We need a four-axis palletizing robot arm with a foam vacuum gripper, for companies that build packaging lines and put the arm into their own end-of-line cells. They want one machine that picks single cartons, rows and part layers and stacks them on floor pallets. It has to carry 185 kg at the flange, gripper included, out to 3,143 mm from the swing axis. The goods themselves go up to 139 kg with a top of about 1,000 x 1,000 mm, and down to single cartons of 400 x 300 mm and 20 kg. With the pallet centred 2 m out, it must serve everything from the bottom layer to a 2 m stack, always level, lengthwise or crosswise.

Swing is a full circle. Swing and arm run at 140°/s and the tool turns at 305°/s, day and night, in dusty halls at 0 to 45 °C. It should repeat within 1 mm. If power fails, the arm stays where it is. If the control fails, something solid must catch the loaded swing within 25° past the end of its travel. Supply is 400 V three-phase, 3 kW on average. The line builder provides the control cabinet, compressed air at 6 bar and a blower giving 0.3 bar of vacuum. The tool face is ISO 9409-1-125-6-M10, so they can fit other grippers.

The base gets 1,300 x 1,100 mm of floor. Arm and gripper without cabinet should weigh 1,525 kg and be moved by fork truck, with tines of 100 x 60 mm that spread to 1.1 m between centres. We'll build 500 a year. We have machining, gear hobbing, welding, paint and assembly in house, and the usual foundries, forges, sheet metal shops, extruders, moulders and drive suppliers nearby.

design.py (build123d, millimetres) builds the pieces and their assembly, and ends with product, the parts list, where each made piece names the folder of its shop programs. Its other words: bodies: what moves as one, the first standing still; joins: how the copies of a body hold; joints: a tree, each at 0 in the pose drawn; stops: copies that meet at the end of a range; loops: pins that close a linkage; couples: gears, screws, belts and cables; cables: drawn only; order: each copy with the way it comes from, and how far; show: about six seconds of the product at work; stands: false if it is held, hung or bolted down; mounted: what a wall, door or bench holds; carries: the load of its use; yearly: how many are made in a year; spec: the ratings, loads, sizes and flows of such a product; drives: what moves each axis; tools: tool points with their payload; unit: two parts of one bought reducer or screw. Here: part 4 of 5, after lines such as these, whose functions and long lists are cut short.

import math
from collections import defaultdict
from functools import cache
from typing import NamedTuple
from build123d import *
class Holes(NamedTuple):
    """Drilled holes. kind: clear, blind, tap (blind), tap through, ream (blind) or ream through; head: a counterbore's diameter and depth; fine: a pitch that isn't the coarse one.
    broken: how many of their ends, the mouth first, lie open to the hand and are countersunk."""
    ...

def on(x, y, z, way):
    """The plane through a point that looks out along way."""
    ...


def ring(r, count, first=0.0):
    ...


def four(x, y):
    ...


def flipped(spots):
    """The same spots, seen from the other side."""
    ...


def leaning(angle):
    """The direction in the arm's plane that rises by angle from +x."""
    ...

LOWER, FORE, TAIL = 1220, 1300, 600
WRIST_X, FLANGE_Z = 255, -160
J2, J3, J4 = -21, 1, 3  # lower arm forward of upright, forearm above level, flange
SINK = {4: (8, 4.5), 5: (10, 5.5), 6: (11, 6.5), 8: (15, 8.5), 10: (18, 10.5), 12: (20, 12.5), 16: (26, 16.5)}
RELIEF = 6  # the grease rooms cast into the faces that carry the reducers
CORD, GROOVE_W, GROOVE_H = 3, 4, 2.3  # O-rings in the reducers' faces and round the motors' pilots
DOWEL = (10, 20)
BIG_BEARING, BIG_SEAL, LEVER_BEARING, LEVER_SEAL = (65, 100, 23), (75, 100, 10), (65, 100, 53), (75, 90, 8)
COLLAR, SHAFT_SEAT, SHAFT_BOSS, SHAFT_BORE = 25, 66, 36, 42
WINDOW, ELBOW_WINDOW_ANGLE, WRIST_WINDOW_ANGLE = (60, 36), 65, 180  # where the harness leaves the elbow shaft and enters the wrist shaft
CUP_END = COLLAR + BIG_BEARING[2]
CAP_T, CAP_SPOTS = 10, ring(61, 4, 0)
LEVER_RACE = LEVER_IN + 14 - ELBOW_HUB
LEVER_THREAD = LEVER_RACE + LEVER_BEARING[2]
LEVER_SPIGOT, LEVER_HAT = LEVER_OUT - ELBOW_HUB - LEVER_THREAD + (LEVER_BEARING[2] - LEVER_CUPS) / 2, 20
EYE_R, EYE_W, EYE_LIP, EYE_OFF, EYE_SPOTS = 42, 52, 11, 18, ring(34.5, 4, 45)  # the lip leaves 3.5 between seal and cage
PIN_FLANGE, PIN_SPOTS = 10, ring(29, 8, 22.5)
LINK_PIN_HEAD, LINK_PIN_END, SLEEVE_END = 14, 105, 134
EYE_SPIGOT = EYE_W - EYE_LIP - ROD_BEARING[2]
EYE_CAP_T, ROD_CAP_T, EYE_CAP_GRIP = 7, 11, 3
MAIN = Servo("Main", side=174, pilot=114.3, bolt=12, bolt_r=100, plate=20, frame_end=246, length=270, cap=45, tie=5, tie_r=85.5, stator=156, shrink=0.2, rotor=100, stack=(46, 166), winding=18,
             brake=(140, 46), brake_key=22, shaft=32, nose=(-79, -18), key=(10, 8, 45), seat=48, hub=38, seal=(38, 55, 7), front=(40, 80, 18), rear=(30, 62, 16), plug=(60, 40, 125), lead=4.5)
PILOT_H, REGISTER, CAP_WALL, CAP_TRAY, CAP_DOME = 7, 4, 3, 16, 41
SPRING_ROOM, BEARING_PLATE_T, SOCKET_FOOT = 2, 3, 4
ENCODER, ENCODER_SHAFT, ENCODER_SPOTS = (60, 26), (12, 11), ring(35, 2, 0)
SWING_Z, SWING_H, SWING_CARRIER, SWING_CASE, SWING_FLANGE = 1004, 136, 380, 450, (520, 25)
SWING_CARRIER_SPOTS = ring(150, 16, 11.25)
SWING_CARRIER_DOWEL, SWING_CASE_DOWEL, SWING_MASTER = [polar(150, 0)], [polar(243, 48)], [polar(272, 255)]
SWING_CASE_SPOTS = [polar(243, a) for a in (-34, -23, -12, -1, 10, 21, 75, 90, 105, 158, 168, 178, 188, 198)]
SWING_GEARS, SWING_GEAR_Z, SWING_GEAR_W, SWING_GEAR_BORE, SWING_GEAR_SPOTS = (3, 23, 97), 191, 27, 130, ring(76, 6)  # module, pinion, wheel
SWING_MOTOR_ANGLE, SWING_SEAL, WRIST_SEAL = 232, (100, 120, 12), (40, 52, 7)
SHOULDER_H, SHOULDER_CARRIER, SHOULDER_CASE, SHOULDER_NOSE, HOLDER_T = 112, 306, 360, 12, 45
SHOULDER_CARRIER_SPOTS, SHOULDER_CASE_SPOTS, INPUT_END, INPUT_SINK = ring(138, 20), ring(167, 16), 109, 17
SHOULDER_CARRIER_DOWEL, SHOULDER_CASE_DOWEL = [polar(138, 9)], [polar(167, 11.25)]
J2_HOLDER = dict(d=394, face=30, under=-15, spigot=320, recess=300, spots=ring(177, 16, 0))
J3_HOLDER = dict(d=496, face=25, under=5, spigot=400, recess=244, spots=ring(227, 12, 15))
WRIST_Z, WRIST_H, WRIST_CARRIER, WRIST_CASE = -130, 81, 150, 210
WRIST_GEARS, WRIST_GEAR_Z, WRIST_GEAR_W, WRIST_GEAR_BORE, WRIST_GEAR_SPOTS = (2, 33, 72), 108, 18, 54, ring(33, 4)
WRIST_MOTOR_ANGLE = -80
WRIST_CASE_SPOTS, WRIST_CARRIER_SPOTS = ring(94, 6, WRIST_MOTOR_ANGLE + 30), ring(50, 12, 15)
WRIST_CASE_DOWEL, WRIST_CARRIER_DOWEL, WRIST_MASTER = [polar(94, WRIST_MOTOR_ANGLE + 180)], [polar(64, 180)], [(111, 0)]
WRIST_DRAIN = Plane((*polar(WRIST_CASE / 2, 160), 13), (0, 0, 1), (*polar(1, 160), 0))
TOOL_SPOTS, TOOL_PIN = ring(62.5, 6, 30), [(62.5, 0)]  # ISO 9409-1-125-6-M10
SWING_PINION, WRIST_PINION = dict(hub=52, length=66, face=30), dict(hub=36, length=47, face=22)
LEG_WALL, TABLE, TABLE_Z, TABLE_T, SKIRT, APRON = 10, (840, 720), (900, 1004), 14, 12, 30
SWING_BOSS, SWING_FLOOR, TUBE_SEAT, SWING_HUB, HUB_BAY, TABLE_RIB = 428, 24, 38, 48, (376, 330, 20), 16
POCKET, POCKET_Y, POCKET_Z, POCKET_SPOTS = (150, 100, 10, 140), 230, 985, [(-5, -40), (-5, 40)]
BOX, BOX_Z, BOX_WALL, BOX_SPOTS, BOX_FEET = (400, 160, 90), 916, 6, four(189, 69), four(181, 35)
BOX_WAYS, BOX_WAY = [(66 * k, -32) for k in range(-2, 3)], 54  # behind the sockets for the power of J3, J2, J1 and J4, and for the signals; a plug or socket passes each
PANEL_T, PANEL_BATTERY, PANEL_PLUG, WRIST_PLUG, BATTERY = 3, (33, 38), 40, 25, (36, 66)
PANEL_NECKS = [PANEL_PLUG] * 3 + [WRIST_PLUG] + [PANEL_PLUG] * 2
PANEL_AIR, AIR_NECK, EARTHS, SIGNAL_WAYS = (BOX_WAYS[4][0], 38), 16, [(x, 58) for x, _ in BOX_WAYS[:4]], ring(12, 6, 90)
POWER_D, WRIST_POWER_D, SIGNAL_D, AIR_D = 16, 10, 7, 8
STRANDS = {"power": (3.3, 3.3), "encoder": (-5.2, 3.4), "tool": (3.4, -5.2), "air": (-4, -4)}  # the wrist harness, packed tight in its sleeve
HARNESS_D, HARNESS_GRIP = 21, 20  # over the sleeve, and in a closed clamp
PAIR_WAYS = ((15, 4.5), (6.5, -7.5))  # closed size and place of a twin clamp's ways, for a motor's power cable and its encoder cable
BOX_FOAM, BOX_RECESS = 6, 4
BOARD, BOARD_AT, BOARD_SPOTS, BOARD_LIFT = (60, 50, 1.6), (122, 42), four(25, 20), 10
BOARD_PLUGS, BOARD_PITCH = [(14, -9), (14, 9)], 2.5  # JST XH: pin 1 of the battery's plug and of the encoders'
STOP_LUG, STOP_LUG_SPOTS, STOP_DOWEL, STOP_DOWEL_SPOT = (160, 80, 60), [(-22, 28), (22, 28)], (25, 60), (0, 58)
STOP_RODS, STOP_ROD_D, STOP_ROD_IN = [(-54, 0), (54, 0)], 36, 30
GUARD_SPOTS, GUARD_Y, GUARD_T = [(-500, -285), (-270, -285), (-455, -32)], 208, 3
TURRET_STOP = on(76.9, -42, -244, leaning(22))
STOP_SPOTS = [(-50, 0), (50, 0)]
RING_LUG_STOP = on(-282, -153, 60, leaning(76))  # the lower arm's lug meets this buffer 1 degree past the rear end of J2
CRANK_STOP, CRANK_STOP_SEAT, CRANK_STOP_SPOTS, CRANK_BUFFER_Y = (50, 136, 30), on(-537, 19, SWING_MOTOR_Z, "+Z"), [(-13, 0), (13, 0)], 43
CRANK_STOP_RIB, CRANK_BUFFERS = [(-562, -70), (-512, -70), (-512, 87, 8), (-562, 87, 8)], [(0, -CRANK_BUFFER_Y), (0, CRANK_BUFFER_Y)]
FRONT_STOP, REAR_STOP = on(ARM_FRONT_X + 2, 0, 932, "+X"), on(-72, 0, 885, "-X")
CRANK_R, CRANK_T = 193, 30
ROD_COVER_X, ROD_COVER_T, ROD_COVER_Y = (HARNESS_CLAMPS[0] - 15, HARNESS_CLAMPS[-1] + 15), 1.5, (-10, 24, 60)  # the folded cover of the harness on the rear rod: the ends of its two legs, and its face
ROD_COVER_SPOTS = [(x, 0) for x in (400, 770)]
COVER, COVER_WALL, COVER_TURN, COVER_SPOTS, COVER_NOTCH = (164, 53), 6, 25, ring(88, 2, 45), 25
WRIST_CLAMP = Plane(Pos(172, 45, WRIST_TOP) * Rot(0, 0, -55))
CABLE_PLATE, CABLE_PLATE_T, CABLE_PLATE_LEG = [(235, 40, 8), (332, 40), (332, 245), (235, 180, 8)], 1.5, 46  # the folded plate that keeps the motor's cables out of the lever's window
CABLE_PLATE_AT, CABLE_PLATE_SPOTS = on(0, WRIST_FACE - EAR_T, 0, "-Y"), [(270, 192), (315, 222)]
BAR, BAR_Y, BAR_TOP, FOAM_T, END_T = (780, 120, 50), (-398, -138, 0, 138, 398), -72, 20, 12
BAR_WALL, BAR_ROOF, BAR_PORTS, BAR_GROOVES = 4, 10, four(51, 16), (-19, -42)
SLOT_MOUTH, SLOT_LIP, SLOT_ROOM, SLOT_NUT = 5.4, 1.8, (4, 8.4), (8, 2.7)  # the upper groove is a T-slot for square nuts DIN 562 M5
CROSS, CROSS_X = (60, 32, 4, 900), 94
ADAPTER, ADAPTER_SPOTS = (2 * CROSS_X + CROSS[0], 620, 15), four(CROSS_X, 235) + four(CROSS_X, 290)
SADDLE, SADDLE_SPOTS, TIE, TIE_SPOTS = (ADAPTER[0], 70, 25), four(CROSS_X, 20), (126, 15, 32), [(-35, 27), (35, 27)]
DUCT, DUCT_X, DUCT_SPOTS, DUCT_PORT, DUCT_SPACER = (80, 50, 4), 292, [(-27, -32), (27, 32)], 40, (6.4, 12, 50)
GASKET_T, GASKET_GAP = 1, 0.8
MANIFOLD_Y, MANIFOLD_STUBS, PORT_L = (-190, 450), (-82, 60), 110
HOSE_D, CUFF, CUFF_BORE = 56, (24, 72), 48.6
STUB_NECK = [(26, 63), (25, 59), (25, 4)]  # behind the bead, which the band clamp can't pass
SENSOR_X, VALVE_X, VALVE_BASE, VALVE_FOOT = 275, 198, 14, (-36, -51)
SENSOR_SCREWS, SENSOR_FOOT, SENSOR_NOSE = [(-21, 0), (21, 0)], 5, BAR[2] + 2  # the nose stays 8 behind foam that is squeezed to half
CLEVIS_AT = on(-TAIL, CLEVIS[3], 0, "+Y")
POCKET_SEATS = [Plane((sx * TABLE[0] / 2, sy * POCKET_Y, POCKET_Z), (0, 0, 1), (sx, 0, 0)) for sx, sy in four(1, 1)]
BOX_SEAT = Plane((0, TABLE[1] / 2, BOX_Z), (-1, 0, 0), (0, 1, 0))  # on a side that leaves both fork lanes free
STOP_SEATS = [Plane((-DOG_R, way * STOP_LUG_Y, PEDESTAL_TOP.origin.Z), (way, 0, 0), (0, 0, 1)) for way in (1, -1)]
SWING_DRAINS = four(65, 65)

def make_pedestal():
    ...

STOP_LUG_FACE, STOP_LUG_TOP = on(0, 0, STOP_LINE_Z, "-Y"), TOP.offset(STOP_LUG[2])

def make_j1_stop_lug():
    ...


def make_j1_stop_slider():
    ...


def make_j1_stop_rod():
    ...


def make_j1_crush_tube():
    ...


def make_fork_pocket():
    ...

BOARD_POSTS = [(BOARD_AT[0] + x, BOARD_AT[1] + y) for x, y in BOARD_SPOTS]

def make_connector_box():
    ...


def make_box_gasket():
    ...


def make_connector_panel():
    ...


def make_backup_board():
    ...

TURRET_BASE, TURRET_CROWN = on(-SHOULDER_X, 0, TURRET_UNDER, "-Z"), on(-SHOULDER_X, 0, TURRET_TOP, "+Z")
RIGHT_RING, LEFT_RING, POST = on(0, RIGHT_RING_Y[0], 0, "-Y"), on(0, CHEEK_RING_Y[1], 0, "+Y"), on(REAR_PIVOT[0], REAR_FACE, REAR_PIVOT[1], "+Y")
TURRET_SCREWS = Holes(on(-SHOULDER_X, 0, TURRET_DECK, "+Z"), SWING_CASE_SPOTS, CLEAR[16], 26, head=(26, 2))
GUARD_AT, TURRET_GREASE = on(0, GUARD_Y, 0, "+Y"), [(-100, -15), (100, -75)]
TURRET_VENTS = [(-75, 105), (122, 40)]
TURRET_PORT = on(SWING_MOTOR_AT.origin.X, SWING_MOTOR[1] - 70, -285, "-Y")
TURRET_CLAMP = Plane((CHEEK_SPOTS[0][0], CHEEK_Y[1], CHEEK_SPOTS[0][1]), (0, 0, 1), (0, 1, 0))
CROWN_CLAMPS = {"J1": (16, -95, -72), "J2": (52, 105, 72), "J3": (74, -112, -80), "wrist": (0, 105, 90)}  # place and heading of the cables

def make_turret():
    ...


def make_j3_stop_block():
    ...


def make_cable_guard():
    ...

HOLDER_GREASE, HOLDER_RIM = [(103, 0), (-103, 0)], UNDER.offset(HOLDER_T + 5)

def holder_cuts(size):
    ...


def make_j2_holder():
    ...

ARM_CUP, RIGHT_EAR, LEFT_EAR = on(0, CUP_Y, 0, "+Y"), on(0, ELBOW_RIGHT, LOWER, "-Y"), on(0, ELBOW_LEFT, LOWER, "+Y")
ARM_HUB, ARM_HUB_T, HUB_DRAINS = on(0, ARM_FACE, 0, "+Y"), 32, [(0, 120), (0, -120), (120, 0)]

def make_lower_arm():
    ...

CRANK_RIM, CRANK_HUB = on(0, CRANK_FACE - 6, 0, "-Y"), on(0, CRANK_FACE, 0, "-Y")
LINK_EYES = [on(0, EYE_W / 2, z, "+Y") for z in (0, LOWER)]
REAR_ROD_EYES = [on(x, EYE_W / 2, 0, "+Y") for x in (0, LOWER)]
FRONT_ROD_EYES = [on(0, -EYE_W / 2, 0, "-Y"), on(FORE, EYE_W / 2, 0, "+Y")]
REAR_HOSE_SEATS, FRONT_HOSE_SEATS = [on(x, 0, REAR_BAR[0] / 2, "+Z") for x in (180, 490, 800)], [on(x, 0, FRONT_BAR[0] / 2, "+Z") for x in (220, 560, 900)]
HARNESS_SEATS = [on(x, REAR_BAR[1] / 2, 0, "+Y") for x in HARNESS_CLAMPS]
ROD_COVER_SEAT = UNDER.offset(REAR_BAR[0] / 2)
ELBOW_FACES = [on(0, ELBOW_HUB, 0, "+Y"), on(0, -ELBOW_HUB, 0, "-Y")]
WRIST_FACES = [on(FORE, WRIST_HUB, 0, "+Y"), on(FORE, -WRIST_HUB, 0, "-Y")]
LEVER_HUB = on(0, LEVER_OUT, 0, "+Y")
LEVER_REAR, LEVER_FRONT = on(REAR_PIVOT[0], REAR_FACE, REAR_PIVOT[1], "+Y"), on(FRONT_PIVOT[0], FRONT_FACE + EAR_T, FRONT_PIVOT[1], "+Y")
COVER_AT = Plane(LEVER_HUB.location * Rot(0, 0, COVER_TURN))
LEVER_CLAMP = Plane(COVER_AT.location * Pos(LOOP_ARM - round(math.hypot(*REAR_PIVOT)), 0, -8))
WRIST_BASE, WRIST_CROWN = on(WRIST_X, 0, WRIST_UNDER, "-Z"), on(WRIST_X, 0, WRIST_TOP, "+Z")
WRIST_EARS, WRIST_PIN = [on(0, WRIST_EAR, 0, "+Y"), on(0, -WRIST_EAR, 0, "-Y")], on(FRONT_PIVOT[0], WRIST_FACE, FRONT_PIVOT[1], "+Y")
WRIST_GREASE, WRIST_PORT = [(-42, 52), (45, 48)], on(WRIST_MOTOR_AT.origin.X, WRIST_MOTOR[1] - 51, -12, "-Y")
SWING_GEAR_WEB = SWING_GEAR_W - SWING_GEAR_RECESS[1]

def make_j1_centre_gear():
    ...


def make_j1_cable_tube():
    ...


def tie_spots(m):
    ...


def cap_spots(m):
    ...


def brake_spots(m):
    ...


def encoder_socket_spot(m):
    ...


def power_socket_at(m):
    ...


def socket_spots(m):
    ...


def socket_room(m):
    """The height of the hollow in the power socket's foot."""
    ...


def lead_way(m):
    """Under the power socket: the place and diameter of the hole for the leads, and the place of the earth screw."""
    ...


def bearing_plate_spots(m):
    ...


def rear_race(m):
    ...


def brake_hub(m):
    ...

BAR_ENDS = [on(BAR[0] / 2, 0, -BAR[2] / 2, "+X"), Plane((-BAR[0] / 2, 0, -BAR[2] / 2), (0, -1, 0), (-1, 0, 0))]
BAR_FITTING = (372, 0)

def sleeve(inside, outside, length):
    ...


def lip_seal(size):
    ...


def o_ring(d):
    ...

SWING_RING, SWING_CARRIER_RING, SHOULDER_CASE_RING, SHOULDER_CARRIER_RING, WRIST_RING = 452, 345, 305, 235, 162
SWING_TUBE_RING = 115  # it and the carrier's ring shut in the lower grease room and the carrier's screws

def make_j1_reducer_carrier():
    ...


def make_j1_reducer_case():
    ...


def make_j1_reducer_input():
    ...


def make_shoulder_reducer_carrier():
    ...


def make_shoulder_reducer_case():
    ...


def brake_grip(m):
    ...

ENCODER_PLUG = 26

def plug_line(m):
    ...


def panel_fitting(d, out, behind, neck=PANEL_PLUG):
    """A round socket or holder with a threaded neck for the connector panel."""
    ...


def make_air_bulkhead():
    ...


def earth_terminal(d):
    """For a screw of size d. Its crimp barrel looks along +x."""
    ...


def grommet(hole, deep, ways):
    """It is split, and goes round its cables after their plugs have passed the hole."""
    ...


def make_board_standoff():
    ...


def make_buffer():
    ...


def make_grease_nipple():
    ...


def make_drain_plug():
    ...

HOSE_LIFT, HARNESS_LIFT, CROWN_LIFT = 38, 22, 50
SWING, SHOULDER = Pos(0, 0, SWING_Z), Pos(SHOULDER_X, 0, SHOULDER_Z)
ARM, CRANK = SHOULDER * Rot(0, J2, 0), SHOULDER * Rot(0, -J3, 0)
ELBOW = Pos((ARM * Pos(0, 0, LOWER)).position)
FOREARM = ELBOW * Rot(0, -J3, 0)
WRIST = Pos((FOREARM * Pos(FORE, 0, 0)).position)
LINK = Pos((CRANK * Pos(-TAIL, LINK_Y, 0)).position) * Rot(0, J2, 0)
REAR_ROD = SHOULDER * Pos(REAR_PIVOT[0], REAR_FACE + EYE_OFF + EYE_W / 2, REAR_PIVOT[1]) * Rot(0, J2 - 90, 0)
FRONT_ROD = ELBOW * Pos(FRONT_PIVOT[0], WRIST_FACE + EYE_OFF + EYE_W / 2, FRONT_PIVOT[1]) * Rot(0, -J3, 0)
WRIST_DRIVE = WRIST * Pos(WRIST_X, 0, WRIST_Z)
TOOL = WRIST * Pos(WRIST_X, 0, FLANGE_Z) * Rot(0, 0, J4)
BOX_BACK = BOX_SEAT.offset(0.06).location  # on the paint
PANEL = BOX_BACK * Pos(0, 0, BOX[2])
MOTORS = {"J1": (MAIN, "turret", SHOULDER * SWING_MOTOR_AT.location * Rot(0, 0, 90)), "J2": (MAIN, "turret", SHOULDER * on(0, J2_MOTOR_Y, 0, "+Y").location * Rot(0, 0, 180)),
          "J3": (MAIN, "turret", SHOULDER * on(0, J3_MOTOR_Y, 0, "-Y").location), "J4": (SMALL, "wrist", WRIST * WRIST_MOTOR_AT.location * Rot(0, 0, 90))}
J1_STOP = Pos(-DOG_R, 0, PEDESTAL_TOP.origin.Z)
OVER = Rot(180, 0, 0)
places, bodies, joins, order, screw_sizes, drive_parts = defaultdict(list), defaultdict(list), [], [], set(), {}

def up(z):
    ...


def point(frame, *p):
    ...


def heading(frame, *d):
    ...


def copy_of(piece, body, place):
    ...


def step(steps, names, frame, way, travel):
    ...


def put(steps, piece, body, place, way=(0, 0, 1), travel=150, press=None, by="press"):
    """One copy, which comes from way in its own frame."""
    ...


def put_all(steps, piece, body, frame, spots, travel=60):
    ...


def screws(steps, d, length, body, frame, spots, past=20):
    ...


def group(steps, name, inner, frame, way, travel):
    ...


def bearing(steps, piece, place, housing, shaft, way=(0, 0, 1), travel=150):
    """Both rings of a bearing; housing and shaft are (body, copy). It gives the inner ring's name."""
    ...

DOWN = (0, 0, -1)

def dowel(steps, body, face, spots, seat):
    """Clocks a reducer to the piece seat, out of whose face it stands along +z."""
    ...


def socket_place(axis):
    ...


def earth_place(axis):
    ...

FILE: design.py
def fit_motor(steps, axis, spin=0.0, gear=None):
    """Builds a servo motor on the bench and bolts it on."""
    m, body, at = MOTORS[axis]
    turning, spun, n = f"{axis} rotor", at * Rot(0, 0, spin), m.name
    bench, nose, spindle, back, cap = [], [], [], [], []
    frame = put(bench, f"{n} motor frame", body, at)
    winding = put(bench, f"{n} stator", body, at, DOWN, 250, frame)
    flange = put(nose, f"{n} motor flange", body, at)  # iron, which grows no more than the bearing's ring
    inner_ring = bearing(nose, f"{n} front bearing", at * up(m.plate + REGISTER - m.front[2]), (body, flange), (turning, None))
    put(nose, f"{n} bearing plate", body, at * up(m.plate + REGISTER))
    screws(nose, 4, 10, body, at * up(m.plate + REGISTER + BEARING_PLATE_T), bearing_plate_spots(m))
    group(bench, f"{axis} flange", nose, at, DOWN, 150)  # flange, shield, cap and socket are bedded in liquid sealant
    screws(bench, m.tie, 25 if m is MAIN else 20, body, at * up(SINK[m.tie][1]) * OVER, flipped(tie_spots(m)))
    shaft = put(spindle, f"{n} motor shaft", turning, spun)
    drive_parts[axis] = [winding, put(spindle, f"{n} rotor", turning, spun, travel=300, press=shaft)]
    put(spindle, f"{n} brake key", turning, spun, (1, 0, 0), press=shaft)
    put(spindle, f"{n} brake hub", turning, spun)
    joins.append([inner_ring, shaft, "press"])
    group(bench, f"{axis} spindle", spindle, at, (0, 0, 1), 400)
    put(back, f"{n} motor shield", body, at)
    put(back, f"{n} wave spring", body, at * up(rear_race(m) + m.rear[2]), DOWN)
    bearing(back, f"{n} rear bearing", at * up(rear_race(m)), (body, None), (turning, shaft), DOWN)
    step(back, [copy_of(f"{n} brake", body, at), copy_of(f"{n} brake disc", turning, spun)], at, DOWN, 80)
    screws(back, 5, brake_grip(m) + 8, body, at * up(rear_race(m) - brake_grip(m)) * OVER, flipped(brake_spots(m)))
    group(bench, f"{axis} shield", back, at, (0, 0, 1), 150)  # with the brake released; its disc finds the splines before the bearing meets its seat
    screws(bench, m.tie, 30 if m is MAIN else 20, body, at * up(m.length - SINK[m.tie][1]), tie_spots(m))
    put(bench, f"{n} shaft seal", body, at * up(m.seal[2] - PILOT_H) * OVER, press=flange)  # lip to the grease, whose pressure closes it
    rear = at * up(m.length)
    pair = [copy_of("Encoder", body, rear), copy_of("Encoder disc", turning, rear)]
    step(bench, pair, at, (0, 0, 1), 60)
    screws(bench, 4, 12, turning, rear * up(ENCODER_SHAFT[1] + 4), [(0, 0)])
    screws(bench, 3, 8, body, rear * up(3), ENCODER_SPOTS)
    socket = rear * Pos(*encoder_socket_spot(m), CAP_TRAY)
    put(cap, f"{n} encoder cap", body, rear)
    put(cap, "Encoder socket", body, socket)
    put(cap, "Socket nut", body, socket * up(-CAP_WALL) * OVER)
    group(bench, f"{axis} cap", cap, at, (0, 0, 1), 100)
    screws(bench, 4, 25, body, rear * up(CAP_TRAY), cap_spots(m))
    put(bench, "Motor earth terminal", body, earth_place(axis))  # on bare metal
    screws(bench, 4, 8, body, earth_place(axis) * up(1), [(0, 0)])
    put(bench, "Power socket" if m is MAIN else "Wrist power socket", body, socket_place(axis))
    screws(bench, 4, 10, body, socket_place(axis) * up(SOCKET_FOOT), socket_spots(m))
    put(bench, f"{n} shaft key", turning, spun, (1, 0, 0), press=shaft)
    if gear:
        end = spun * up(m.nose[1] - gear["length"])
        put(bench, f"{axis} pinion", turning, end, DOWN)
        put(bench, f"{axis} pinion washer", turning, end * OVER)
        screws(bench, *((8, 20) if m is MAIN else (6, 16)), turning, end * OVER * up(3), [(0, 0)])
    else:
        end = spun * up(-HOLDER_T) * OVER
        put(bench, "Shoulder reducer input", turning, end)
        screws(bench, 8, 70, turning, end * up(INPUT_END - INPUT_SINK), [(0, 0)])
    put(steps, f"{n} motor O-ring", body, at * up(-GROOVE_H / 2))
    group(steps, f"{axis} motor", bench, at, (0, 0, 1), 200)
    screws(steps, m.bolt, 35 if m is MAIN else 25, body, at * up(m.plate), ring(m.bolt_r, 4, 45), m.length)


def fit_shoulder_reducer(steps, axis, body, angle, link):
    """On the bench, with the link's seat up. Grease holds the O-rings in the reducer's grooves."""
    at, unit = MOTORS[axis][2] * up(-HOLDER_T) * OVER, []
    case = at * Rot(0, 0, -angle)
    dowel(steps, body, case * up(SHOULDER_H) * OVER, flipped(SHOULDER_CASE_DOWEL), link)
    step(unit, [copy_of("Shoulder reducer case", body, case), copy_of("Shoulder reducer carrier", "turret", at)], at, DOWN, 250)
    put(unit, "Shoulder case O-ring", body, at * up(SHOULDER_H - GROOVE_H / 2))
    group(steps, f"{axis} reducer", unit, at, DOWN, 250)
    screws(steps, 12, 100, body, case * up(SHOULDER_NOSE + 16) * OVER, SHOULDER_CASE_SPOTS)
    put(steps, "Shoulder carrier O-ring", "turret", at * up(GROOVE_H / 2), DOWN)


def fit_holder(axis, size, link, steps, path):
    """The holder is bolted to the turret first. The link, with its reducer, is then set on the holder's pilot and dowel, and screwed from outside."""
    at = MOTORS[axis][2]
    outer, inner = [f for f in holder_cuts(size) if isinstance(f, Holes) and f.kind == "clear"]
    bench = []
    dowel(bench, "turret", at * up(-HOLDER_T) * OVER, SHOULDER_CARRIER_DOWEL, put(bench, f"{axis} holder", "turret", at))
    group(order, f"{axis} holder", bench, at, (0, 0, 1), 150)
    screws(order, 12, 50 if axis == "J2" else 30, "turret", at * outer.at.offset(-outer.head[1]).location, outer.spots)
    order.extend([{"group": link, "steps": steps}, {"put": ["@" + link], "path": path}])
    screws(order, 12, round(inner.depth) + 20, "turret", at * inner.at.location, inner.spots)
    for piece, spot in zip(("Grease nipple", "Drain plug"), HOLDER_GREASE):  # the inlet and the vent; old grease leaves by the plugs in the link's hub
        put(order, piece, "turret", at * Pos(*spot, -RELIEF), travel=60)
    fit_motor(order, axis)


def fit_big_pivot(faces, piece, window_angle, body, housing, shimmed):
    """A shaft through the forearm, with a seal and a bearing in each ear. It gives the shaft's place."""
    ends = [FOREARM * face.location for face in faces]
    shaft = put(order, piece, "forearm", ends[0] * Rot(0, 0, -window_angle), travel=300, press="Forearm-1")  # it goes in chilled, a shrink fit
    put(order, "Pivot collar", "forearm", ends[1], press=shaft)
    for at, shim in zip(ends, shimmed):
        put(order, "Pivot seal", body, at * up(COLLAR - BIG_SEAL[2] - 2), travel=200, press=housing)
        bearing(order, "Pivot bearing", at * up(COLLAR), (body, housing), ("forearm", shaft), travel=200)
        if shim:
            put(order, "Pivot shim", body, at * up(CUP_END))
    return ends[0]


def fit_cap(piece, body, at):
    name = put(order, piece, body, at)  # bedded in liquid sealant, over a grease packing
    screws(order, 6, 16, body, at * up(CAP_T - 6), CAP_SPOTS)
    return name


def fit_eye(steps, at, body, housing, pin_body):
    """Seal and bearing in an eye. It gives the inner ring's name."""
    put(steps, "Eye seal", body, at * up(0.5 - EYE_W), DOWN, press=housing)
    return bearing(steps, "Eye bearing", at * up(EYE_LIP - EYE_W), (body, housing), (pin_body, None))


def fit_eye_cap(steps, piece, at, body):
    name = put(steps, piece, body, at, travel=25)  # bedded in liquid sealant, over a grease packing
    screws(steps, 4, 10, body, at * up(EYE_CAP_GRIP), EYE_SPOTS)
    return name


def fit_rod_pin(at, body):
    name = put(order, "Rod pin", body, at)
    screws(order, 6, 25, body, at * up(PIN_FLANGE), PIN_SPOTS)
    return name


def fit_headed_pin(piece, at, body):
    name = put(order, piece, body, at * OVER, DOWN, 125)
    screws(order, 6, 20, body, at * up(LINK_PIN_HEAD - SINK[6][1]), PIN_SPOTS)
    return name


def close_rod_eye(at, body, pin_body, pin, inner_ring):
    joins.append([inner_ring, pin, "press"])
    put(order, "Rod nut", pin_body, at * up(-EYE_SPIGOT), travel=25)
    fit_eye_cap(order, "Rod cap", at, body)


def fit_base():
    put(order, "Pedestal", "base", Pos())
    for seat in POCKET_SEATS:
        put(order, "Fork pocket", "base", seat.location)
        screws(order, 12, 30, "base", seat.location * up(POCKET[2]), POCKET_SPOTS)
    box, floor = BOX_BACK, BOX_BACK * up(BOX_WALL)
    put(order, "Box gasket", "base", BOX_SEAT.offset(-BOX_RECESS).location, press="Pedestal-1", by="glue")  # self-adhesive
    put(order, "Connector box", "base", box)
    screws(order, 8, 20, "base", floor, BOX_FEET)
    for spot in EARTHS:
        put(order, "Earth terminal", "base", floor * Pos(*spot) * Rot(0, 0, -90))
    screws(order, 6, 20, "base", floor * up(1), EARTHS)
    put_all(order, "Board standoff", "base", floor, BOARD_POSTS)
    put(order, "Backup board", "base", floor * Pos(*BOARD_AT, BOARD_LIFT))
    screws(order, 3, 8, "base", floor * up(BOARD_LIFT + BOARD[2]), BOARD_POSTS)
    panel = []
    put(panel, "Connector panel", "base", PANEL)
    for piece, neck, spot in zip(["Base power socket"] * 3 + ["Base wrist socket", "Base signal socket", "Battery holder"], PANEL_NECKS, BOX_WAYS + [PANEL_BATTERY]):
        put(panel, piece, "base", PANEL * Pos(*spot, PANEL_T))
        put(panel, "Panel nut" if neck == PANEL_PLUG else "Wrist socket nut", "base", PANEL * Pos(*spot) * OVER)
    put(panel, "Air bulkhead", "base", PANEL * Pos(*PANEL_AIR, PANEL_T))
    put(panel, "Bulkhead nut", "base", PANEL * Pos(*PANEL_AIR) * OVER)
    group(order, "panel", panel, box, (0, 0, 1), 150)  # bedded in liquid sealant
    screws(order, 5, 12, "base", PANEL * up(PANEL_T), BOX_SPOTS)
    for piece, spot in zip(["Cable grommet"] * 3 + ["Wrist cable grommet", "Signal grommet"], BOX_WAYS):
        put(order, piece, "base", BOX_SEAT.location * Pos(*spot, -APRON) * OVER, travel=60, press="Pedestal-1")
    stop, lugs = [], [seat.location for seat in STOP_SEATS]
    for k, at in enumerate(lugs):
        bench = []
        put(order, "Stop dowel", "base", at * Pos(*STOP_DOWEL_SPOT, -STOP_DOWEL[1] / 2), travel=60, press="Pedestal-1")  # m6 in H7, both at their nominal size
        lug = put(bench, "J1 stop lug", "base", at)
        put(bench, "J1 crush tube", "base", at * STOP_LUG_FACE.location, press=lug, by="glue")  # retaining compound
        group(stop, f"stop lug {k + 1}", bench, at, (0, 1, 0), 60)
        if k == 0:
            put_all(stop, "J1 stop rod", "base", J1_STOP * STOP_LUG_FACE.location, STOP_RODS)
            put(stop, "J1 stop slider", "J1 stop slider", J1_STOP * Rot(0, 0, 180), (0, 1, 0), 350)
    group(order, "J1 stop", stop, J1_STOP, (0, 0, 1), 100)
    for at in lugs:
        screws(order, 16, 70, "base", at * up(STOP_LUG[2] - SINK[16][1]), STOP_LUG_SPOTS)


def crown_clamp(branch):
    x, y, angle = CROWN_CLAMPS[branch]
    return SHOULDER * TURRET_CROWN.location * Pos(x, y) * Rot(0, 0, angle)


def fit_swing():
    put(order, "J1 cable tube", "base", SWING, press="Pedestal-1")
    put_all(order, "Drain plug", "base", SWING * up(-SWING_FLOOR) * OVER, SWING_DRAINS)
    dowel(order, "base", SWING, SWING_CARRIER_DOWEL, "Pedestal-1")
    meshed, unit, turret = SWING * Rot(0, 0, SWING_MOTOR_ANGLE), [], []
    step(unit, [copy_of("J1 reducer carrier", "base", SWING), copy_of("J1 reducer case", "turret", SWING), copy_of("J1 reducer input", "J1 gear", meshed)], SWING, (0, 0, 1), 300)
    for piece in ("J1 carrier O-ring", "J1 tube O-ring"):
        put(unit, piece, "base", SWING * up(GROOVE_H / 2), DOWN)
    group(order, "J1 reducer", unit, SWING, (0, 0, 1), 300)
    screws(order, 16, 140, "base", SWING * up(SWING_H - 24), SWING_CARRIER_SPOTS)
    put(order, "J1 centre gear", "J1 gear", meshed * up(SWING_GEAR_Z))
    screws(order, 8, 30, "J1 gear", meshed * up(SWING_GEAR_Z + SWING_GEAR_WEB), SWING_GEAR_SPOTS)
    put(order, "J1 O-ring", "turret", SWING * up(SWING_H - GROOVE_H / 2))
    put(turret, "Turret", "turret", SHOULDER)
    dowel(turret, "turret", SWING * up(SWING_H) * OVER, flipped(SWING_CASE_DOWEL), "Turret-1")
    group(order, "turret", turret, SHOULDER, (0, 0, 1), 300)
    screws(order, 16, 45, "turret", SHOULDER * TURRET_SCREWS.at.offset(-TURRET_SCREWS.head[1]).location, SWING_CASE_SPOTS)
    put(order, "J1 tube seal", "turret", SHOULDER * TURRET_CROWN.location * OVER, DOWN, press="Turret-1")
    put_all(order, "Grease nipple", "turret", SHOULDER * TURRET_CROWN.location, TURRET_GREASE)
    put_all(order, "Drain plug", "turret", SHOULDER * TURRET_CROWN.location, TURRET_VENTS)
    put(order, "Drain plug", "turret", SHOULDER * TURRET_PORT.location, travel=60)
    put_all(order, "Buffer", "turret", SHOULDER * TURRET_STOP.location, STOP_SPOTS)
    put(order, "Buffer", "turret", SHOULDER * RING_LUG_STOP.location, travel=60)
    stop = SHOULDER * CRANK_STOP_SEAT.location
    put(order, "J3 stop block", "turret", stop, travel=60)
    screws(order, 8, 35, "turret", stop * up(CRANK_STOP[2] - SINK[8][1]), CRANK_STOP_SPOTS)
    put_all(order, "Buffer", "turret", stop * up(CRANK_STOP[2]), CRANK_BUFFERS)
    put(order, "Cable guard", "turret", SHOULDER * on(0, GUARD_Y + GUARD_T, 0, "-Y").location, DOWN)
    screws(order, 6, 16, "turret", SHOULDER * GUARD_AT.offset(GUARD_T).location, flipped(GUARD_SPOTS))


def fit_shoulder():
    arm, crank = [], []
    put(crank, "Crank", "crank", CRANK)
    put_all(crank, "Drain plug", "crank", CRANK * CRANK_HUB.offset(-CRANK_T).location * OVER, HUB_DRAINS)
    fit_shoulder_reducer(crank, "J3", "crank", J3, "Crank-1")
    fit_holder("J3", J3_HOLDER, "crank", crank, [[0, 47, 0], [-52, 0, 0], [0, 0, 700]])
    put(arm, "Lower arm", "lower arm", ARM)
    put_all(arm, "Drain plug", "lower arm", ARM * ARM_HUB.offset(-ARM_HUB_T).location * OVER, HUB_DRAINS)
    fit_shoulder_reducer(arm, "J2", "lower arm", J2, "Lower arm-1")
    for at in (FRONT_STOP, REAR_STOP):
        put_all(arm, "Buffer", "lower arm", ARM * at.location, STOP_SPOTS)
    fit_holder("J2", J2_HOLDER, "lower arm", arm, [[0, -11.5, 0], [60, 0, 80], [0, 0, 650]])


def fit_elbow():
    put(order, "Forearm", "forearm", FOREARM, travel=400)
    at = fit_big_pivot(ELBOW_FACES, "Elbow shaft", ELBOW_WINDOW_ANGLE, "lower arm", "Lower arm-1", (False, True))
    put(order, "Shaft end seal", "forearm", FOREARM * ELBOW_FACES[1].offset(CUP_END - 8).location, press="Elbow shaft-1")
    fit_cap("Elbow cap", "lower arm", ARM * RIGHT_EAR.location)
    put(order, "Lever spacer", "forearm", at)
    retainer = fit_cap("Elbow retainer", "lower arm", ARM * LEFT_EAR.location)
    put(order, "Lever seal", "lower arm", ARM * LEFT_EAR.offset(CAP_T - 1).location * OVER, DOWN, press=retainer)

    link, forks = [], (("crank", CRANK), ("forearm", FOREARM))
    put(link, "Curved link", "link", LINK)
    rings = []
    for eye_at, (body, _) in zip(LINK_EYES, forks):
        rings.append(fit_eye(link, LINK * eye_at.location, "link", "Curved link-1", body))
        retainer = fit_eye_cap(link, "Link retainer", LINK * eye_at.location, "link")
        put(link, "Eye seal", "link", LINK * eye_at.offset(EYE_CAP_T - 1).location * OVER, DOWN, press=retainer)
    group(order, "link", link, LINK, (-1, 0, 0), 400)
    for inner_ring, (body, frame) in zip(rings, forks):
        fork = frame * CLEVIS_AT.location
        joins.append([inner_ring, fit_headed_pin("Link pin", fork, body), "press"])
        put(order, "Link sleeve", body, fork * OVER, travel=70)
        screws(order, 10, 35, body, fork * OVER * up(SLEEVE_END - SINK[10][1]), [(0, 0)])

    put(order, "Elbow lever", "lever", ELBOW, (0, 1, 0))
    put(order, "Lever seal", "lever", at * up(LEVER_RACE - LEVER_SEAL[2] - 1.5), press="Elbow lever-1")
    bearing(order, "Lever bearing", at * up(LEVER_RACE), ("lever", "Elbow lever-1"), ("forearm", "Elbow shaft-1"))
    put(order, "Lever nut", "forearm", at * up(LEVER_THREAD))
    retainer = fit_cap("Lever retainer", "lever", ELBOW * LEVER_HUB.location)
    put(order, "Nut seal", "lever", ELBOW * LEVER_HUB.offset(LEVER_HAT - 0.5).location * OVER, DOWN, press=retainer)
    put(order, "Lever cover", "lever", ELBOW * COVER_AT.location)
    screws(order, 6, 65, "lever", ELBOW * COVER_AT.offset(COVER[1]).location, COVER_SPOTS)


def fit_swing_motor():
    for branch, piece, turn in (("J3", "Crown clamp", 0), ("J2", "Crown clamp", 180), ("J1", "Crown clamp", 0), ("wrist", "Harness crown clamp", 0)):
        order.append({"put": [copy_of(piece, "turret", crown_clamp(branch) * Rot(0, 0, turn))], "path": [[0, 0, 45], [-500, 0, 0]]})
    fit_motor(order, "J1", SWING_MOTOR_ANGLE + 90 + 180 / SWING_GEARS[1], SWING_PINION)


def fit_wrist():
    wrist = []
    housing = put(wrist, "Wrist housing", "wrist", WRIST)
    dowel(wrist, "wrist", WRIST_DRIVE * up(WRIST_H) * OVER, flipped(WRIST_CASE_DOWEL), housing)
    drive, meshed, output = [], WRIST_DRIVE * Rot(0, 0, WRIST_MOTOR_ANGLE), WRIST_DRIVE * Rot(0, 0, J4)
    step(drive, [copy_of("J4 reducer case", "wrist", WRIST_DRIVE), copy_of("J4 reducer carrier", "flange", output), copy_of("J4 reducer input", "J4 gear", meshed)], output, (0, 0, 1), 100)
    put(drive, "J4 cable tube", "flange", output, travel=200, press="J4 reducer carrier-1")
    put(drive, "J4 centre gear", "J4 gear", meshed * up(WRIST_GEAR_Z))
    screws(drive, 5, 30, "J4 gear", meshed * up(WRIST_GEAR_Z + WRIST_GEAR_W), WRIST_GEAR_SPOTS)
    put(drive, "J4 O-ring", "wrist", WRIST_DRIVE * up(WRIST_H - GROOVE_H / 2))
    put(drive, "Drain plug", "wrist", WRIST_DRIVE * WRIST_DRAIN.location, travel=60)
    group(wrist, "J4 drive", drive, output, DOWN, 200)
    screws(wrist, 10, 80, "wrist", WRIST_DRIVE * up(18) * OVER, flipped(WRIST_CASE_SPOTS))
    put(wrist, "J4 tube seal", "wrist", WRIST * WRIST_CROWN.location * OVER, DOWN, press=housing)
    for piece, spot in zip(("Grease nipple", "Drain plug"), WRIST_GREASE):
        put(wrist, piece, "wrist", WRIST * WRIST_CROWN.location * Pos(*spot), travel=60)
    put(wrist, "Drain plug", "wrist", WRIST * WRIST_PORT.location, travel=60)
    put(wrist, "Wrist cable plate", "wrist", WRIST, (0, -1, 0), 40)
    screws(wrist, 5, 12, "wrist", WRIST * CABLE_PLATE_AT.offset(CABLE_PLATE_T).location, CABLE_PLATE_SPOTS)
    fit_motor(wrist, "J4", WRIST_MOTOR_ANGLE + 90 + 180 / WRIST_GEARS[1], WRIST_PINION)
    bench = []
    flange = put(bench, "Tool flange", "flange", TOOL)
    dowel(bench, "flange", output, WRIST_CARRIER_DOWEL, flange)
    group(wrist, "tool flange", bench, TOOL, DOWN, 150)
    screws(wrist, 8, 35, "flange", TOOL * up(SINK[8][1]) * OVER, WRIST_CARRIER_SPOTS)
    put(wrist, "Tool dowel", "flange", TOOL * Pos(*TOOL_PIN[0], -10), DOWN, press=flange)  # m6 in H7, both at their nominal size
    group(order, "wrist", wrist, WRIST, (1, 0, 0), 300)
    fit_big_pivot(WRIST_FACES, "Wrist shaft", WRIST_WINDOW_ANGLE, "wrist", housing, (True, True))
    put(order, "Shaft end seal", "forearm", FOREARM * WRIST_FACES[1].offset(CUP_END - 8).location, press="Wrist shaft-1")
    fit_cap("Wrist cap", "wrist", WRIST * WRIST_EARS[1].location)
    retainer = fit_cap("Wrist retainer", "wrist", WRIST * WRIST_EARS[0].location)
    put(order, "Nut seal", "wrist", WRIST * WRIST_EARS[0].offset(CAP_T - 0.5).location * OVER, DOWN, press=retainer)


def fit_rods():
    pins = [fit_rod_pin(SHOULDER * POST.location, "turret"), fit_rod_pin(ELBOW * LEVER_REAR.location, "lever")]
    bench, ends = [], [(REAR_ROD * at.location, body) for at, body in zip(REAR_ROD_EYES, ("turret", "lever"))]
    bar = put(bench, "Rear rod", "rear rod", REAR_ROD)
    rings = [fit_eye(bench, at, "rear rod", bar, body) for at, body in ends]
    group(order, "rear rod", bench, REAR_ROD, (0, 1, 0), 120)
    for (at, body), pin, inner_ring in zip(ends, pins, rings):
        close_rod_eye(at, "rear rod", body, pin, inner_ring)

    wrist_pin = fit_rod_pin(WRIST * WRIST_PIN.location, "wrist")
    bench, ends = [], [(FRONT_ROD * at.location, body) for at, body in zip(FRONT_ROD_EYES, ("lever", "wrist"))]
    bar = put(bench, "Front rod", "front rod", FRONT_ROD)
    rings = [fit_eye(bench, at, "front rod", bar, body) for at, body in ends]
    order.extend([{"group": "front rod", "steps": bench},
                  {"put": ["@front rod"], "turn": {"at": point(FRONT_ROD, FORE, 0, 0), "axis": [0, 1, 0], "angle": 12}, "from": [0, 1, 0], "travel": 150}])
    for (at, body), pin, inner_ring in zip(ends, (fit_headed_pin("Lever pin", ELBOW * LEVER_FRONT.location, "lever"), wrist_pin), rings):
        close_rod_eye(at, "front rod", body, pin, inner_ring)
    for piece, body, frame, seats in (("Hose clamp", "rear rod", REAR_ROD, REAR_HOSE_SEATS), ("Hose clamp", "front rod", FRONT_ROD, FRONT_HOSE_SEATS),
                                      ("Harness clamp", "turret", SHOULDER, [TURRET_CLAMP]), ("Harness clamp", "rear rod", REAR_ROD, HARNESS_SEATS),
                                      ("Harness clamp", "lever", ELBOW, [LEVER_CLAMP]), ("Harness clamp", "wrist", WRIST, [WRIST_CLAMP])):
        for at in seats:
            put(order, piece, body, frame * at.location, travel=30)
    put(order, "Rod cover", "rear rod", REAR_ROD, (0, 1, 0))
    screws(order, 6, 10, "rear rod", REAR_ROD * ROD_COVER_SEAT.offset(ROD_COVER_T).location, ROD_COVER_SPOTS)

def fit_gripper():
    adapter = []
    put(adapter, "Adapter plate", "flange", TOOL)
    put(adapter, "Centring ring", "flange", TOOL)
    group(order, "adapter", adapter, TOOL, DOWN, 150)
    screws(order, 10, 30, "flange", TOOL * up(-ADAPTER[2]) * OVER, TOOL_SPOTS)
    tool, under = [], -ADAPTER[2] - CROSS[1]
    for k, y in enumerate(BAR_Y):
        at, bench = TOOL * Pos(0, y, BAR_TOP), []
        bar = put(bench, "Gripper bar", "flange", at)
        outward = at * Rot(0, 0, 180 * (y < 0))
        sensors = [outward * Pos(x, -BAR[1] / 2, BAR_GROOVES[0]) * Rot(0, 0, 180) for x in (SENSOR_X, 0, -SENSOR_X) if k in (0, 4)]
        for sensor in sensors:
            foot = sensor * on(0, 0, 0, "+Y").location
            step(bench, [copy_of("Slot nut", "flange", foot * Pos(*spot, -SLOT_LIP)) for spot in SENSOR_SCREWS], foot, (1, 0, 0), BAR[0])
            put(bench, "Product sensor", "flange", sensor, (0, 1, 0))
            screws(bench, 5, 10, "flange", foot * up(SENSOR_FOOT), SENSOR_SCREWS)
        for end, fitting in zip(BAR_ENDS, ("Air elbow", "Drain plug")):
            plate = at * end.offset(GASKET_GAP).location
            put(bench, "End gasket", "flange", at * end.location)
            put(bench, "Bar end plate", "flange", plate)
            put(bench, fitting, "flange", plate * up(END_T))
            screws(bench, 5, 16, "flange", plate * up(END_T - SINK[5][1]), BAR_PORTS)
        put(bench, "Foam pad", "flange", at * up(-BAR[2] - FOAM_T), DOWN, press=bar, by="glue")
        put(bench, "Blow-off valve", "flange", at * Pos(*BAR_FITTING))
        put(bench, "Vacuum switch" if k else "Valve group", "flange", at * Pos(VALVE_X, 0))
        for d, length, spot in [(8, 25, (0, 0)), (5, 20, VALVE_FOOT)] * (k == 0):
            screws(bench, d, length, "flange", at * Pos(VALVE_X, 0, VALVE_BASE), [spot])
        put(bench, "Bar saddle", "flange", outward)
        if k in (0, 4):
            put(bench, "End tie", "flange", outward * Pos(0, TIE_SPOTS[0][1], SADDLE[2]))
            screws(bench, 6, 45, "flange", outward * up(SADDLE[2] + TIE[2]), TIE_SPOTS)
        group(tool, f"bar {k + 1}", bench, at, DOWN, 250)
        if k == 0:
            for x in (CROSS_X, -CROSS_X):
                put(tool, "Cross member", "flange", TOOL * Pos(x, 0, under))
        screws(tool, 8, 40, "flange", TOOL * Pos(0, y, under + CROSS[2]), SADDLE_SPOTS)
    deck = TOOL * Pos(DUCT_X, 0, BAR_TOP)
    put_all(tool, "Port gasket", "flange", deck, [(0, y) for y in BAR_Y])
    for piece, y0, ends, bars, stubs in (("Manifold", 0, MANIFOLD_Y, BAR_Y[1:], MANIFOLD_STUBS), ("Port block", BAR_Y[0], (-PORT_L / 2, PORT_L / 2), [0], [0])):
        at, bench = deck * Pos(0, y0, GASKET_GAP), []
        duct, spots = put(bench, piece, "flange", at), [(x, y + dy) for y in bars for x, dy in DUCT_SPOTS]
        mouths = [at * Pos(0, y, DUCT[1]) for y in stubs]
        welded = [put(bench, "Hose stub", "flange", mouth, press=duct, by="weld") for mouth in mouths]  # TIG, all round
        joins.extend([spacer, duct, "glue"] for spacer in put_all(bench, "Duct spacer", "flange", at * up(DUCT[2]), spots))
        for y, way in zip(ends, ("-Y", "+Y")):
            put(bench, "Duct plug", "flange", at * on(0, y, DUCT[1] / 2, way).location, travel=30, press=duct)
        group(tool, piece.lower(), bench, at, (0, 0, 1), 150)
        screws(tool, 6, 65, "flange", at * up(DUCT[2] + DUCT_SPACER[2]), spots)
        for mouth, stub in zip(mouths, welded):
            cuff = put(tool, "Hose cuff", "flange", mouth, press=stub)
            put(tool, "Band clamp", "flange", mouth * up(STUB_NECK[1][1] - 14), press=cuff, by="clamp")
    group(order, "gripper", tool, TOOL, DOWN, 400)
    screws(order, 8, 16, "flange", TOOL * up(-ADAPTER[2] - CROSS[2]) * OVER, ADAPTER_SPOTS)


for fit in (fit_base, fit_swing, fit_shoulder, fit_elbow, fit_swing_motor, fit_wrist, fit_rods, fit_gripper):
    fit()


# ================================================================ Cables and hoses
cables = []
PX, NX, PY, NY, PZ, NZ = (1, 0, 0), (-1, 0, 0), (0, 1, 0), (0, -1, 0), (0, 0, 1), (0, 0, -1)
EARTH_LEAD = "#9ab82a plastic"


def way(body, frame, *stops):
    """Stops of a cable, each a place and a direction in frame."""
    return [[body, point(frame, *p), heading(frame, *d)] for p, d in stops]


def lay(d, stops, finish="black rubber"):
    cables.append({"d": d, "finish": finish, "through": stops})


def beside(stops, u, v):
    """One strand of a bundle, which keeps its place beside the middle line without twisting."""
    across, strand = Vector(1, 0, 0), []
    for body, p, d in stops:
        across = (across - Vector(d) * across.dot(Vector(d))).normalized()
        strand.append([body, point(Pos(Vector(p) + across * u + Vector(d).cross(across) * v), 0, 0, 0), d])
    return strand


def through_clamps(body, frame, seats, lift):
    return [stop for at in seats for stop in way(body, frame * at.location, ((0, 0, lift), PX))]


def riser(socket, x, y, pins=(0, 0)):
    """From a base socket through its grommet, in a slack bow under the table and up the hollow of J1 at x, y. With the grommets out, the bow lets the panel come off."""
    a, b = BOX_WAYS[socket][0] + pins[0], BOX_WAYS[socket][1] + pins[1]
    return (way("base", BOX_BACK, ((a, b, BOX[2] + PANEL_T - 20), NZ), ((a, b, -APRON - 5), NZ))
            + way("base", SWING, (((x - a) / 2, y + 105, y - 235), ((x + a) / 130, -1, 0)), ((x, y, -130), PZ)) + way("turret", SWING, ((x, y, 232), PZ)))


def to_plugs(axis):
    """The last stops of a motor's power cable and of its encoder cable."""
    m, body, at = MOTORS[axis]
    return (way(body, socket_place(axis) * plug_line(m).location, ((0, 0, m.plug[2]), NZ)),
            way(body, at, ((*encoder_socket_spot(m), m.length + CAP_TRAY + ENCODER_PLUG), NZ)))


def lay_turret_cables():
    routes = {"J1": (((2, 6, -24), ((28, -267, 310), NY), ((24, -342, 385), PZ)),
                     ((4, -12, -30, SIGNAL_WAYS[3]), ((20, -150, 325), (0.3, -1, 1)), ((52, -180, 410), PZ), ((50, -176, 575), PZ), ((8, -160, 622), (-1, 0.4, 0)))),
              "J2": (((1, 24, 14), ((82, 215, 320), (0.3, 1, 0.15))),
                     ((4, 10, 28, SIGNAL_WAYS[1]), ((76, 240, 312), (0.3, 1, 0)), ((310, 480, 300), (1, 0.8, 0.2)), ((385, 530, 380), (0.2, 0, 1)))),
              "J3": (((0, 27, -7), ((86, -270, 340), (0.1, -1, 0.1))),
                     ((4, 22, -23, SIGNAL_WAYS[2]), ((72, -272, 332), (0.1, -1, 0)), ((310, -590, 300), (1, -0.8, 0.2)), ((385, -640, 380), (0.2, 0, 1))))}
    for axis, pair in routes.items():
        for d, (_, across), (start, *stops), plug in zip((POWER_D, SIGNAL_D), PAIR_WAYS, pair, to_plugs(axis)):
            held = way("turret", crown_clamp(axis), ((0, -across if axis == "J2" else across, CROWN_LIFT), PX))
            lay(d, riser(*start) + held + way("turret", SWING, *stops) + plug)


def lay_wrist_harness():
    """Behind the guard, up the rear rod, through the hollow elbow shaft, along the inside of the forearm and out through the hollow wrist shaft.
    It crosses both pivots on their axes, so J3 changes neither its length nor its bends: it twists by 65 degrees a metre between the clamps on lever and wrist."""
    climb = (way("turret", crown_clamp("wrist"), ((-10, 0, CROWN_LIFT), PX), ((10, 0, CROWN_LIFT), PX)) + way("turret", SWING, ((-5, 160, 306), (-0.25, 0.85, 0.4)), ((-40, 196, 372), (-0.65, 0, 0.75)), ((-92, 196.5, 470), PZ))
             + through_clamps("turret", SHOULDER, [TURRET_CLAMP], HARNESS_LIFT) + way("turret", SHOULDER * POST.location, ((20, 76, 62), (-0.38, -0.45, 0.81)), ((0, 0, 106), NY))
             + through_clamps("rear rod", REAR_ROD, HARNESS_SEATS, HARNESS_LIFT) + way("lever", ELBOW * LEVER_REAR.location, ((0, 0, 100), (1, -1, 0)))
             + through_clamps("lever", ELBOW, [LEVER_CLAMP], HARNESS_LIFT) + way("lever", ELBOW * COVER_AT.location, ((-100, 0, 32), PX)))
    inside = (way("lever", ELBOW * COVER_AT.location, ((-36, 0, 35), PX), ((0, 0, -2), NZ))
              + way("forearm", FOREARM, ((0, 48, 0), NY), ((24, 0, 44), leaning(61)), ((260, 0, 185), leaning(-8)), ((880, 0, 32), leaning(-12))))
    bow = (way("forearm", FOREARM, ((FORE - 80, -13, 0), PX), ((FORE, 67, 0), PY))
           + way("wrist", WRIST, ((0, 105, 0), PY), ((74, 182, 21), (74, 0, 21)), ((148, 108, 42), NY)) + way("wrist", WRIST * WRIST_CLAMP.location, ((-10, 0, HARNESS_LIFT), PX), ((10, 0, HARNESS_LIFT), PX)))
    for sleeved in (climb, bow):
        lay(HARNESS_D, sleeved, "#8d9092 plastic")
    strand = {name: beside(climb + inside + bow, *place) for name, place in STRANDS.items()}
    power, encoder = to_plugs("J4")
    lay(WRIST_POWER_D, riser(3, -4, 12) + strand["power"] + way("wrist", WRIST, ((295, 38, 46), PX), ((350, 46, 92), (0.3, 0, 1)), ((364, 5, 132), NY)) + power)
    lay(SIGNAL_D, riser(4, -12, 27, SIGNAL_WAYS[5]) + strand["encoder"] + way("wrist", WRIST, ((290, 24, 48), PX), ((338, 18, 96), PZ), ((340, -22, 218), PZ), ((335, -62, 258), (-0.2, -1, 0))) + encoder)
    tool = riser(4, -17, 10, SIGNAL_WAYS[4]) + strand["tool"]
    air = (way("base", PANEL, ((*PANEL_AIR, PANEL_T - 15), NZ), ((PANEL_AIR[0], BOX_WAYS[4][1] + SIGNAL_WAYS[0][1], -BOX[2]), NZ))
           + riser(4, -27, 20, SIGNAL_WAYS[0])[1:] + strand["air"])
    for d, stops, x in ((SIGNAL_D, tool, 5), (AIR_D, air, -5)):
        lay(d, stops + way("wrist", WRIST, ((WRIST_X - 32, 0, 54 + x), PX), ((WRIST_X + x, 0, 22), NZ))
            + way("flange", TOOL, ((x, 0, -8), NZ), ((x, -30, -38), NY), ((x, -200, -40), NY), ((64, x - 265, -60), PX), ((125, x - 265, -60), PX), ((VALVE_X - 34 + x, BAR_Y[0] + 20, BAR_TOP + 7), NY)))


def lay_inner_leads():
    for axis, (m, body, at) in MOTORS.items():
        socket, room, (x, _) = at * power_socket_at(m).location, socket_room(m), lead_way(m)[0]
        for u in (x - m.lead - 0.3, x, x + m.lead + 0.3):  # the three phases
            lay(m.lead, way(body, socket, ((u, -5, room), NZ), ((u, -5, math.sqrt((m.stator / 2 - 5.5) ** 2 - u ** 2) - m.side / 2), NZ)))
        for u in (x - 1, x + 1):  # the brake's pair
            lay(1.6, way(body, socket, ((u, 0, room), NZ), ((u, 5, -8), (0, 0.3, -1)), ((u, brake_hub(m)[0] + 1 - power_socket_at(m).origin.Z, (m.brake[0] - m.side) / 2 - 1), (0, 0.6, -1))))
        lay(m.lead, way(body, earth_place(axis), ((12 + room - 3, 0, room), NZ), ((12, 0, 3), NX)), EARTH_LEAD)
        for u in (-1.5, 1.5):
            lay(1.6, way(body, at * up(m.length), ((u, encoder_socket_spot(m)[1] + 3, CAP_TRAY - 7), (0, 1, -0.6)), ((u, -ENCODER[0] / 2, 6), PY)))
    box, top, pins = BOX_BACK, BOX_WALL + BOARD_LIFT + BOARD[2], BOX[2] + PANEL_T - 20
    for (x, y), (_, stud) in zip(BOX_WAYS, EARTHS):
        lay(MAIN.lead, way("base", box, ((x, y + (8 if (x, y) == BOX_WAYS[3] else 14), pins), NZ), ((x, stud - 18, BOX_WALL + 3), PY)), EARTH_LEAD)
    for k, colour in enumerate(("red plastic", "black plastic")):
        (x0, y0), (x1, y1) = [(BOARD_AT[0] + x + BOARD_PITCH * k, BOARD_AT[1] + y) for x, y in BOARD_PLUGS]
        x, y = PANEL_BATTERY[0], PANEL_BATTERY[1] - 3 * k
        lay(1.6, way("base", box, ((x, y, BOX[2] + PANEL_T - BATTERY[1]), NZ), ((x + 12, y, 16), PX), ((x0 - 22, y - 4, 42), PX), ((x0, y0, top), NZ)), colour)
        lay(1.6, way("base", box, ((x1, y1, top), PZ), ((x1 + 10, y1 - 30, 48), NY), ((BOX_WAYS[4][0] + 14 + 2 * k, BOX_WAYS[4][1], pins), PZ)), colour)


def lay_gripper_lines():
    deck, near = TOOL * up(BAR_TOP), BAR_Y[0] + 20
    for k, y in enumerate(BAR_Y[1:]):
        x = VALVE_X + 20 + 5 * k
        lay(4, way("flange", deck, ((x, near, 8), PY), ((x, y - 110, 6), PY), ((VALVE_X, y - 13, 24), PY)))
        lay(6, way("flange", deck, ((BAR_FITTING[0], BAR_Y[k] + 32, 27), PY), ((BAR_FITTING[0], y - 32, 27), PY)))
    port = BAR[0] / 2 + GASKET_GAP + END_T + 14
    for y in BAR_Y:
        lay(6, way("flange", deck, ((BAR_FITTING[0], y, 42), PZ), (((BAR_FITTING[0] + port) / 2, y, 65), PX), ((port, y, 42), NZ), ((port, y, 22 - BAR[2] / 2), NZ)))
    for k, (sx, sy) in enumerate(four(1, 1)):
        x, y = sx * (VALVE_X - 36 - 5 * (sy > 0)), sy * (BAR_Y[4] - BAR[1] / 2 - 31)
        over = [((120, -305 + 5 * k, 12), NX), ((-120, -305 + 5 * k, 12), NX)] * (sx < 0) + [((x, -190, 6), PY), ((x, 190, 6), PY)] * (sy > 0)
        lay(4, way("flange", deck, ((VALVE_X - 18 + 6 * k, near, 10), PY), *over, ((sx * (SENSOR_X - 9), y, -7), (sx, 0, 0))))
    for sy in (-1, 1):
        x, y = VALVE_X - 47, sy * (BAR_Y[4] - BAR[1] / 2 - 31)
        lay(4, way("flange", deck, ((VALVE_X + 9 + 3 * sy, near, 4), PY), *[((x, -190, 6), PY), ((x, 190, 6), PY)] * (sy > 0), ((90, y, -7), NX), ((9, y, -7), NX)))
    lay(6, way("flange", deck, ((VALVE_X + 40, BAR_Y[0] - 52, 8), (1, -0.8, 0)), ((BAR_FITTING[0] - 35, BAR_Y[0] - 72, 24), PX), ((BAR_FITTING[0], BAR_Y[0] - 32, 27), PY)))
    lay(8, way("flange", deck * Pos(VALVE_X, BAR_Y[0]), ((8, -65, 154), PZ), ((8, -65, 272), PZ), ((13, -32, 306), (0.15, 1, 0)), ((18, 1, 272), NZ), ((18, 1, VALVE_BASE), NZ)))


def lay_hoses():
    """The blower's hose is coupled at the foot of the rear rod. Its last 1.1 m hang free, and follow J3 and the tool's half turn."""
    tan, mouth = "#b89a78 plastic", BAR_TOP + GASKET_GAP + DUCT[1] + CUFF[1]
    lay(HOSE_D, through_clamps("rear rod", REAR_ROD, REAR_HOSE_SEATS, HOSE_LIFT)
        + way("rear rod", REAR_ROD, ((LOWER - 10, 0, 98), leaning(-8))) + way("lever", ELBOW, ((-270, 228, 495), PX), ((400, 195, 398), leaning(-12)))
        + way("front rod", FRONT_ROD, ((10, 0, 96), leaning(-14))) + through_clamps("front rod", FRONT_ROD, FRONT_HOSE_SEATS, HOSE_LIFT)
        + way("wrist", WRIST, ((610, 245, 300), (0.45, -0.45, -0.8))) + way("flange", TOOL, ((290, -80, 95), (0.05, -0.1, -1)), ((DUCT_X, MANIFOLD_STUBS[0], mouth), NZ)), tan)
    # The jumper to the outer bar is wire-reinforced. Its low arch leans forward, outside the feed hose and the rod's end and under rod and forearm
    lay(HOSE_D, way("flange", TOOL, ((DUCT_X, MANIFOLD_STUBS[1], mouth), PZ), ((520, -30, 305), (0.5, -0.8, 0.3)), ((545, -275, 340), (-0.45, -0.9, 0)), ((325, -425, 215), (-0.4, 0.1, -0.9)),
                    ((DUCT_X, BAR_Y[0], mouth), NZ)), tan)


for lines in (lay_turret_cables, lay_wrist_harness, lay_inner_leads, lay_gripper_lines, lay_hoses):
    lines()


def copies(piece, shape):
    return [place * shape for place in places[piece]]


if __name__ == "__main__":
    assembly = Compound(children=[
        *copies("Pedestal", make_pedestal()),  # Pedestal
        *copies("Fork pocket", make_fork_pocket()),  # Fork pocket
        *copies("Cable grommet", grommet(BOX_WAY, 24, [(POWER_D, [(0, 0)])])),  # Cable grommet
        *copies("Wrist cable grommet", grommet(BOX_WAY, 24, [(WRIST_POWER_D, [(0, 0)])])),  # Wrist cable grommet
        *copies("Signal grommet", grommet(BOX_WAY, 24, [(AIR_D, flipped(SIGNAL_WAYS[:1])), (SIGNAL_D, flipped(SIGNAL_WAYS[1:]))])),  # Signal grommet
        *copies("J1 stop lug", make_j1_stop_lug()),  # J1 stop lug
        *copies("J1 stop rod", make_j1_stop_rod()),  # J1 stop rod
        *copies("J1 stop slider", make_j1_stop_slider()),  # J1 stop slider
        *copies("J1 crush tube", make_j1_crush_tube()),  # J1 crush tube
        *copies("Stop dowel", sleeve(0, *STOP_DOWEL)),  # Stop dowel
        *copies("J3 stop block", make_j3_stop_block()),  # J3 stop block
        *copies("Box gasket", make_box_gasket()),  # Box gasket
        *copies("Connector box", make_connector_box()),  # Connector box
        *copies("Earth terminal", earth_terminal(6)),  # Earth terminal
        *copies("Motor earth terminal", earth_terminal(4)),  # Motor earth terminal
        *copies("Board standoff", make_board_standoff()),  # Board standoff
        *copies("Backup board", make_backup_board()),  # Backup board
        *copies("Connector panel", make_connector_panel()),  # Connector panel
        *copies("Base power socket", panel_fitting(44, 28, 20)),  # Base power socket
        *copies("Panel nut", sleeve(PANEL_PLUG, 50, 6)),  # Panel nut
        *copies("Base wrist socket", panel_fitting(26, 22, 20, WRIST_PLUG)),  # Base wrist socket
        *copies("Wrist socket nut", sleeve(WRIST_PLUG, 33, 5)),  # Wrist socket nut
        *copies("Base signal socket", panel_fitting(40, 24, 20)),  # Base signal socket
        *copies("Battery holder", panel_fitting(46, 12, 66)),  # Battery holder
        *copies("Air bulkhead", make_air_bulkhead()),  # Air bulkhead
        *copies("Bulkhead nut", sleeve(AIR_NECK, 20, 4)),  # Bulkhead nut
        *copies("J1 cable tube", make_j1_cable_tube()),  # J1 cable tube
        *copies("J1 carrier O-ring", o_ring(SWING_CARRIER_RING)),  # J1 carrier O-ring
        *copies("J1 tube O-ring", o_ring(SWING_TUBE_RING)),  # J1 tube O-ring
        *copies("Reducer dowel", sleeve(0, *DOWEL)),  # Reducer dowel
        *copies("J1 reducer carrier", make_j1_reducer_carrier()),  # J1 reducer carrier
        *copies("J1 reducer case", make_j1_reducer_case()),  # J1 reducer case
        *copies("J1 reducer input", make_j1_reducer_input()),  # J1 reducer input
        *copies("J1 centre gear", make_j1_centre_gear()),  # J1 centre gear
        *copies("J1 O-ring", o_ring(SWING_RING)),  # J1 O-ring
        *copies("Turret", make_turret()),  # Turret
        *copies("J1 tube seal", lip_seal(SWING_SEAL)),  # J1 tube seal
        *copies("Grease nipple", make_grease_nipple()),  # Grease nipple
        *copies("Drain plug", make_drain_plug()),  # Drain plug
        *copies("Buffer", make_buffer()),  # Buffer
        *copies("Cable guard", make_cable_guard()),  # Cable guard
        *copies("Lower arm", make_lower_arm()),  # Lower arm
        *copies("Shoulder case O-ring", o_ring(SHOULDER_CASE_RING)),  # Shoulder case O-ring
        *copies("Shoulder reducer case", make_shoulder_reducer_case()),  # Shoulder reducer case
        *copies("Shoulder reducer carrier", make_shoulder_reducer_carrier()),  # Shoulder reducer carrier
        *copies("Shoulder carrier O-ring", o_ring(SHOULDER_CARRIER_RING)),  # Shoulder carrier O-ring
        *copies("J2 holder", make_j2_holder()),  # J2 holder
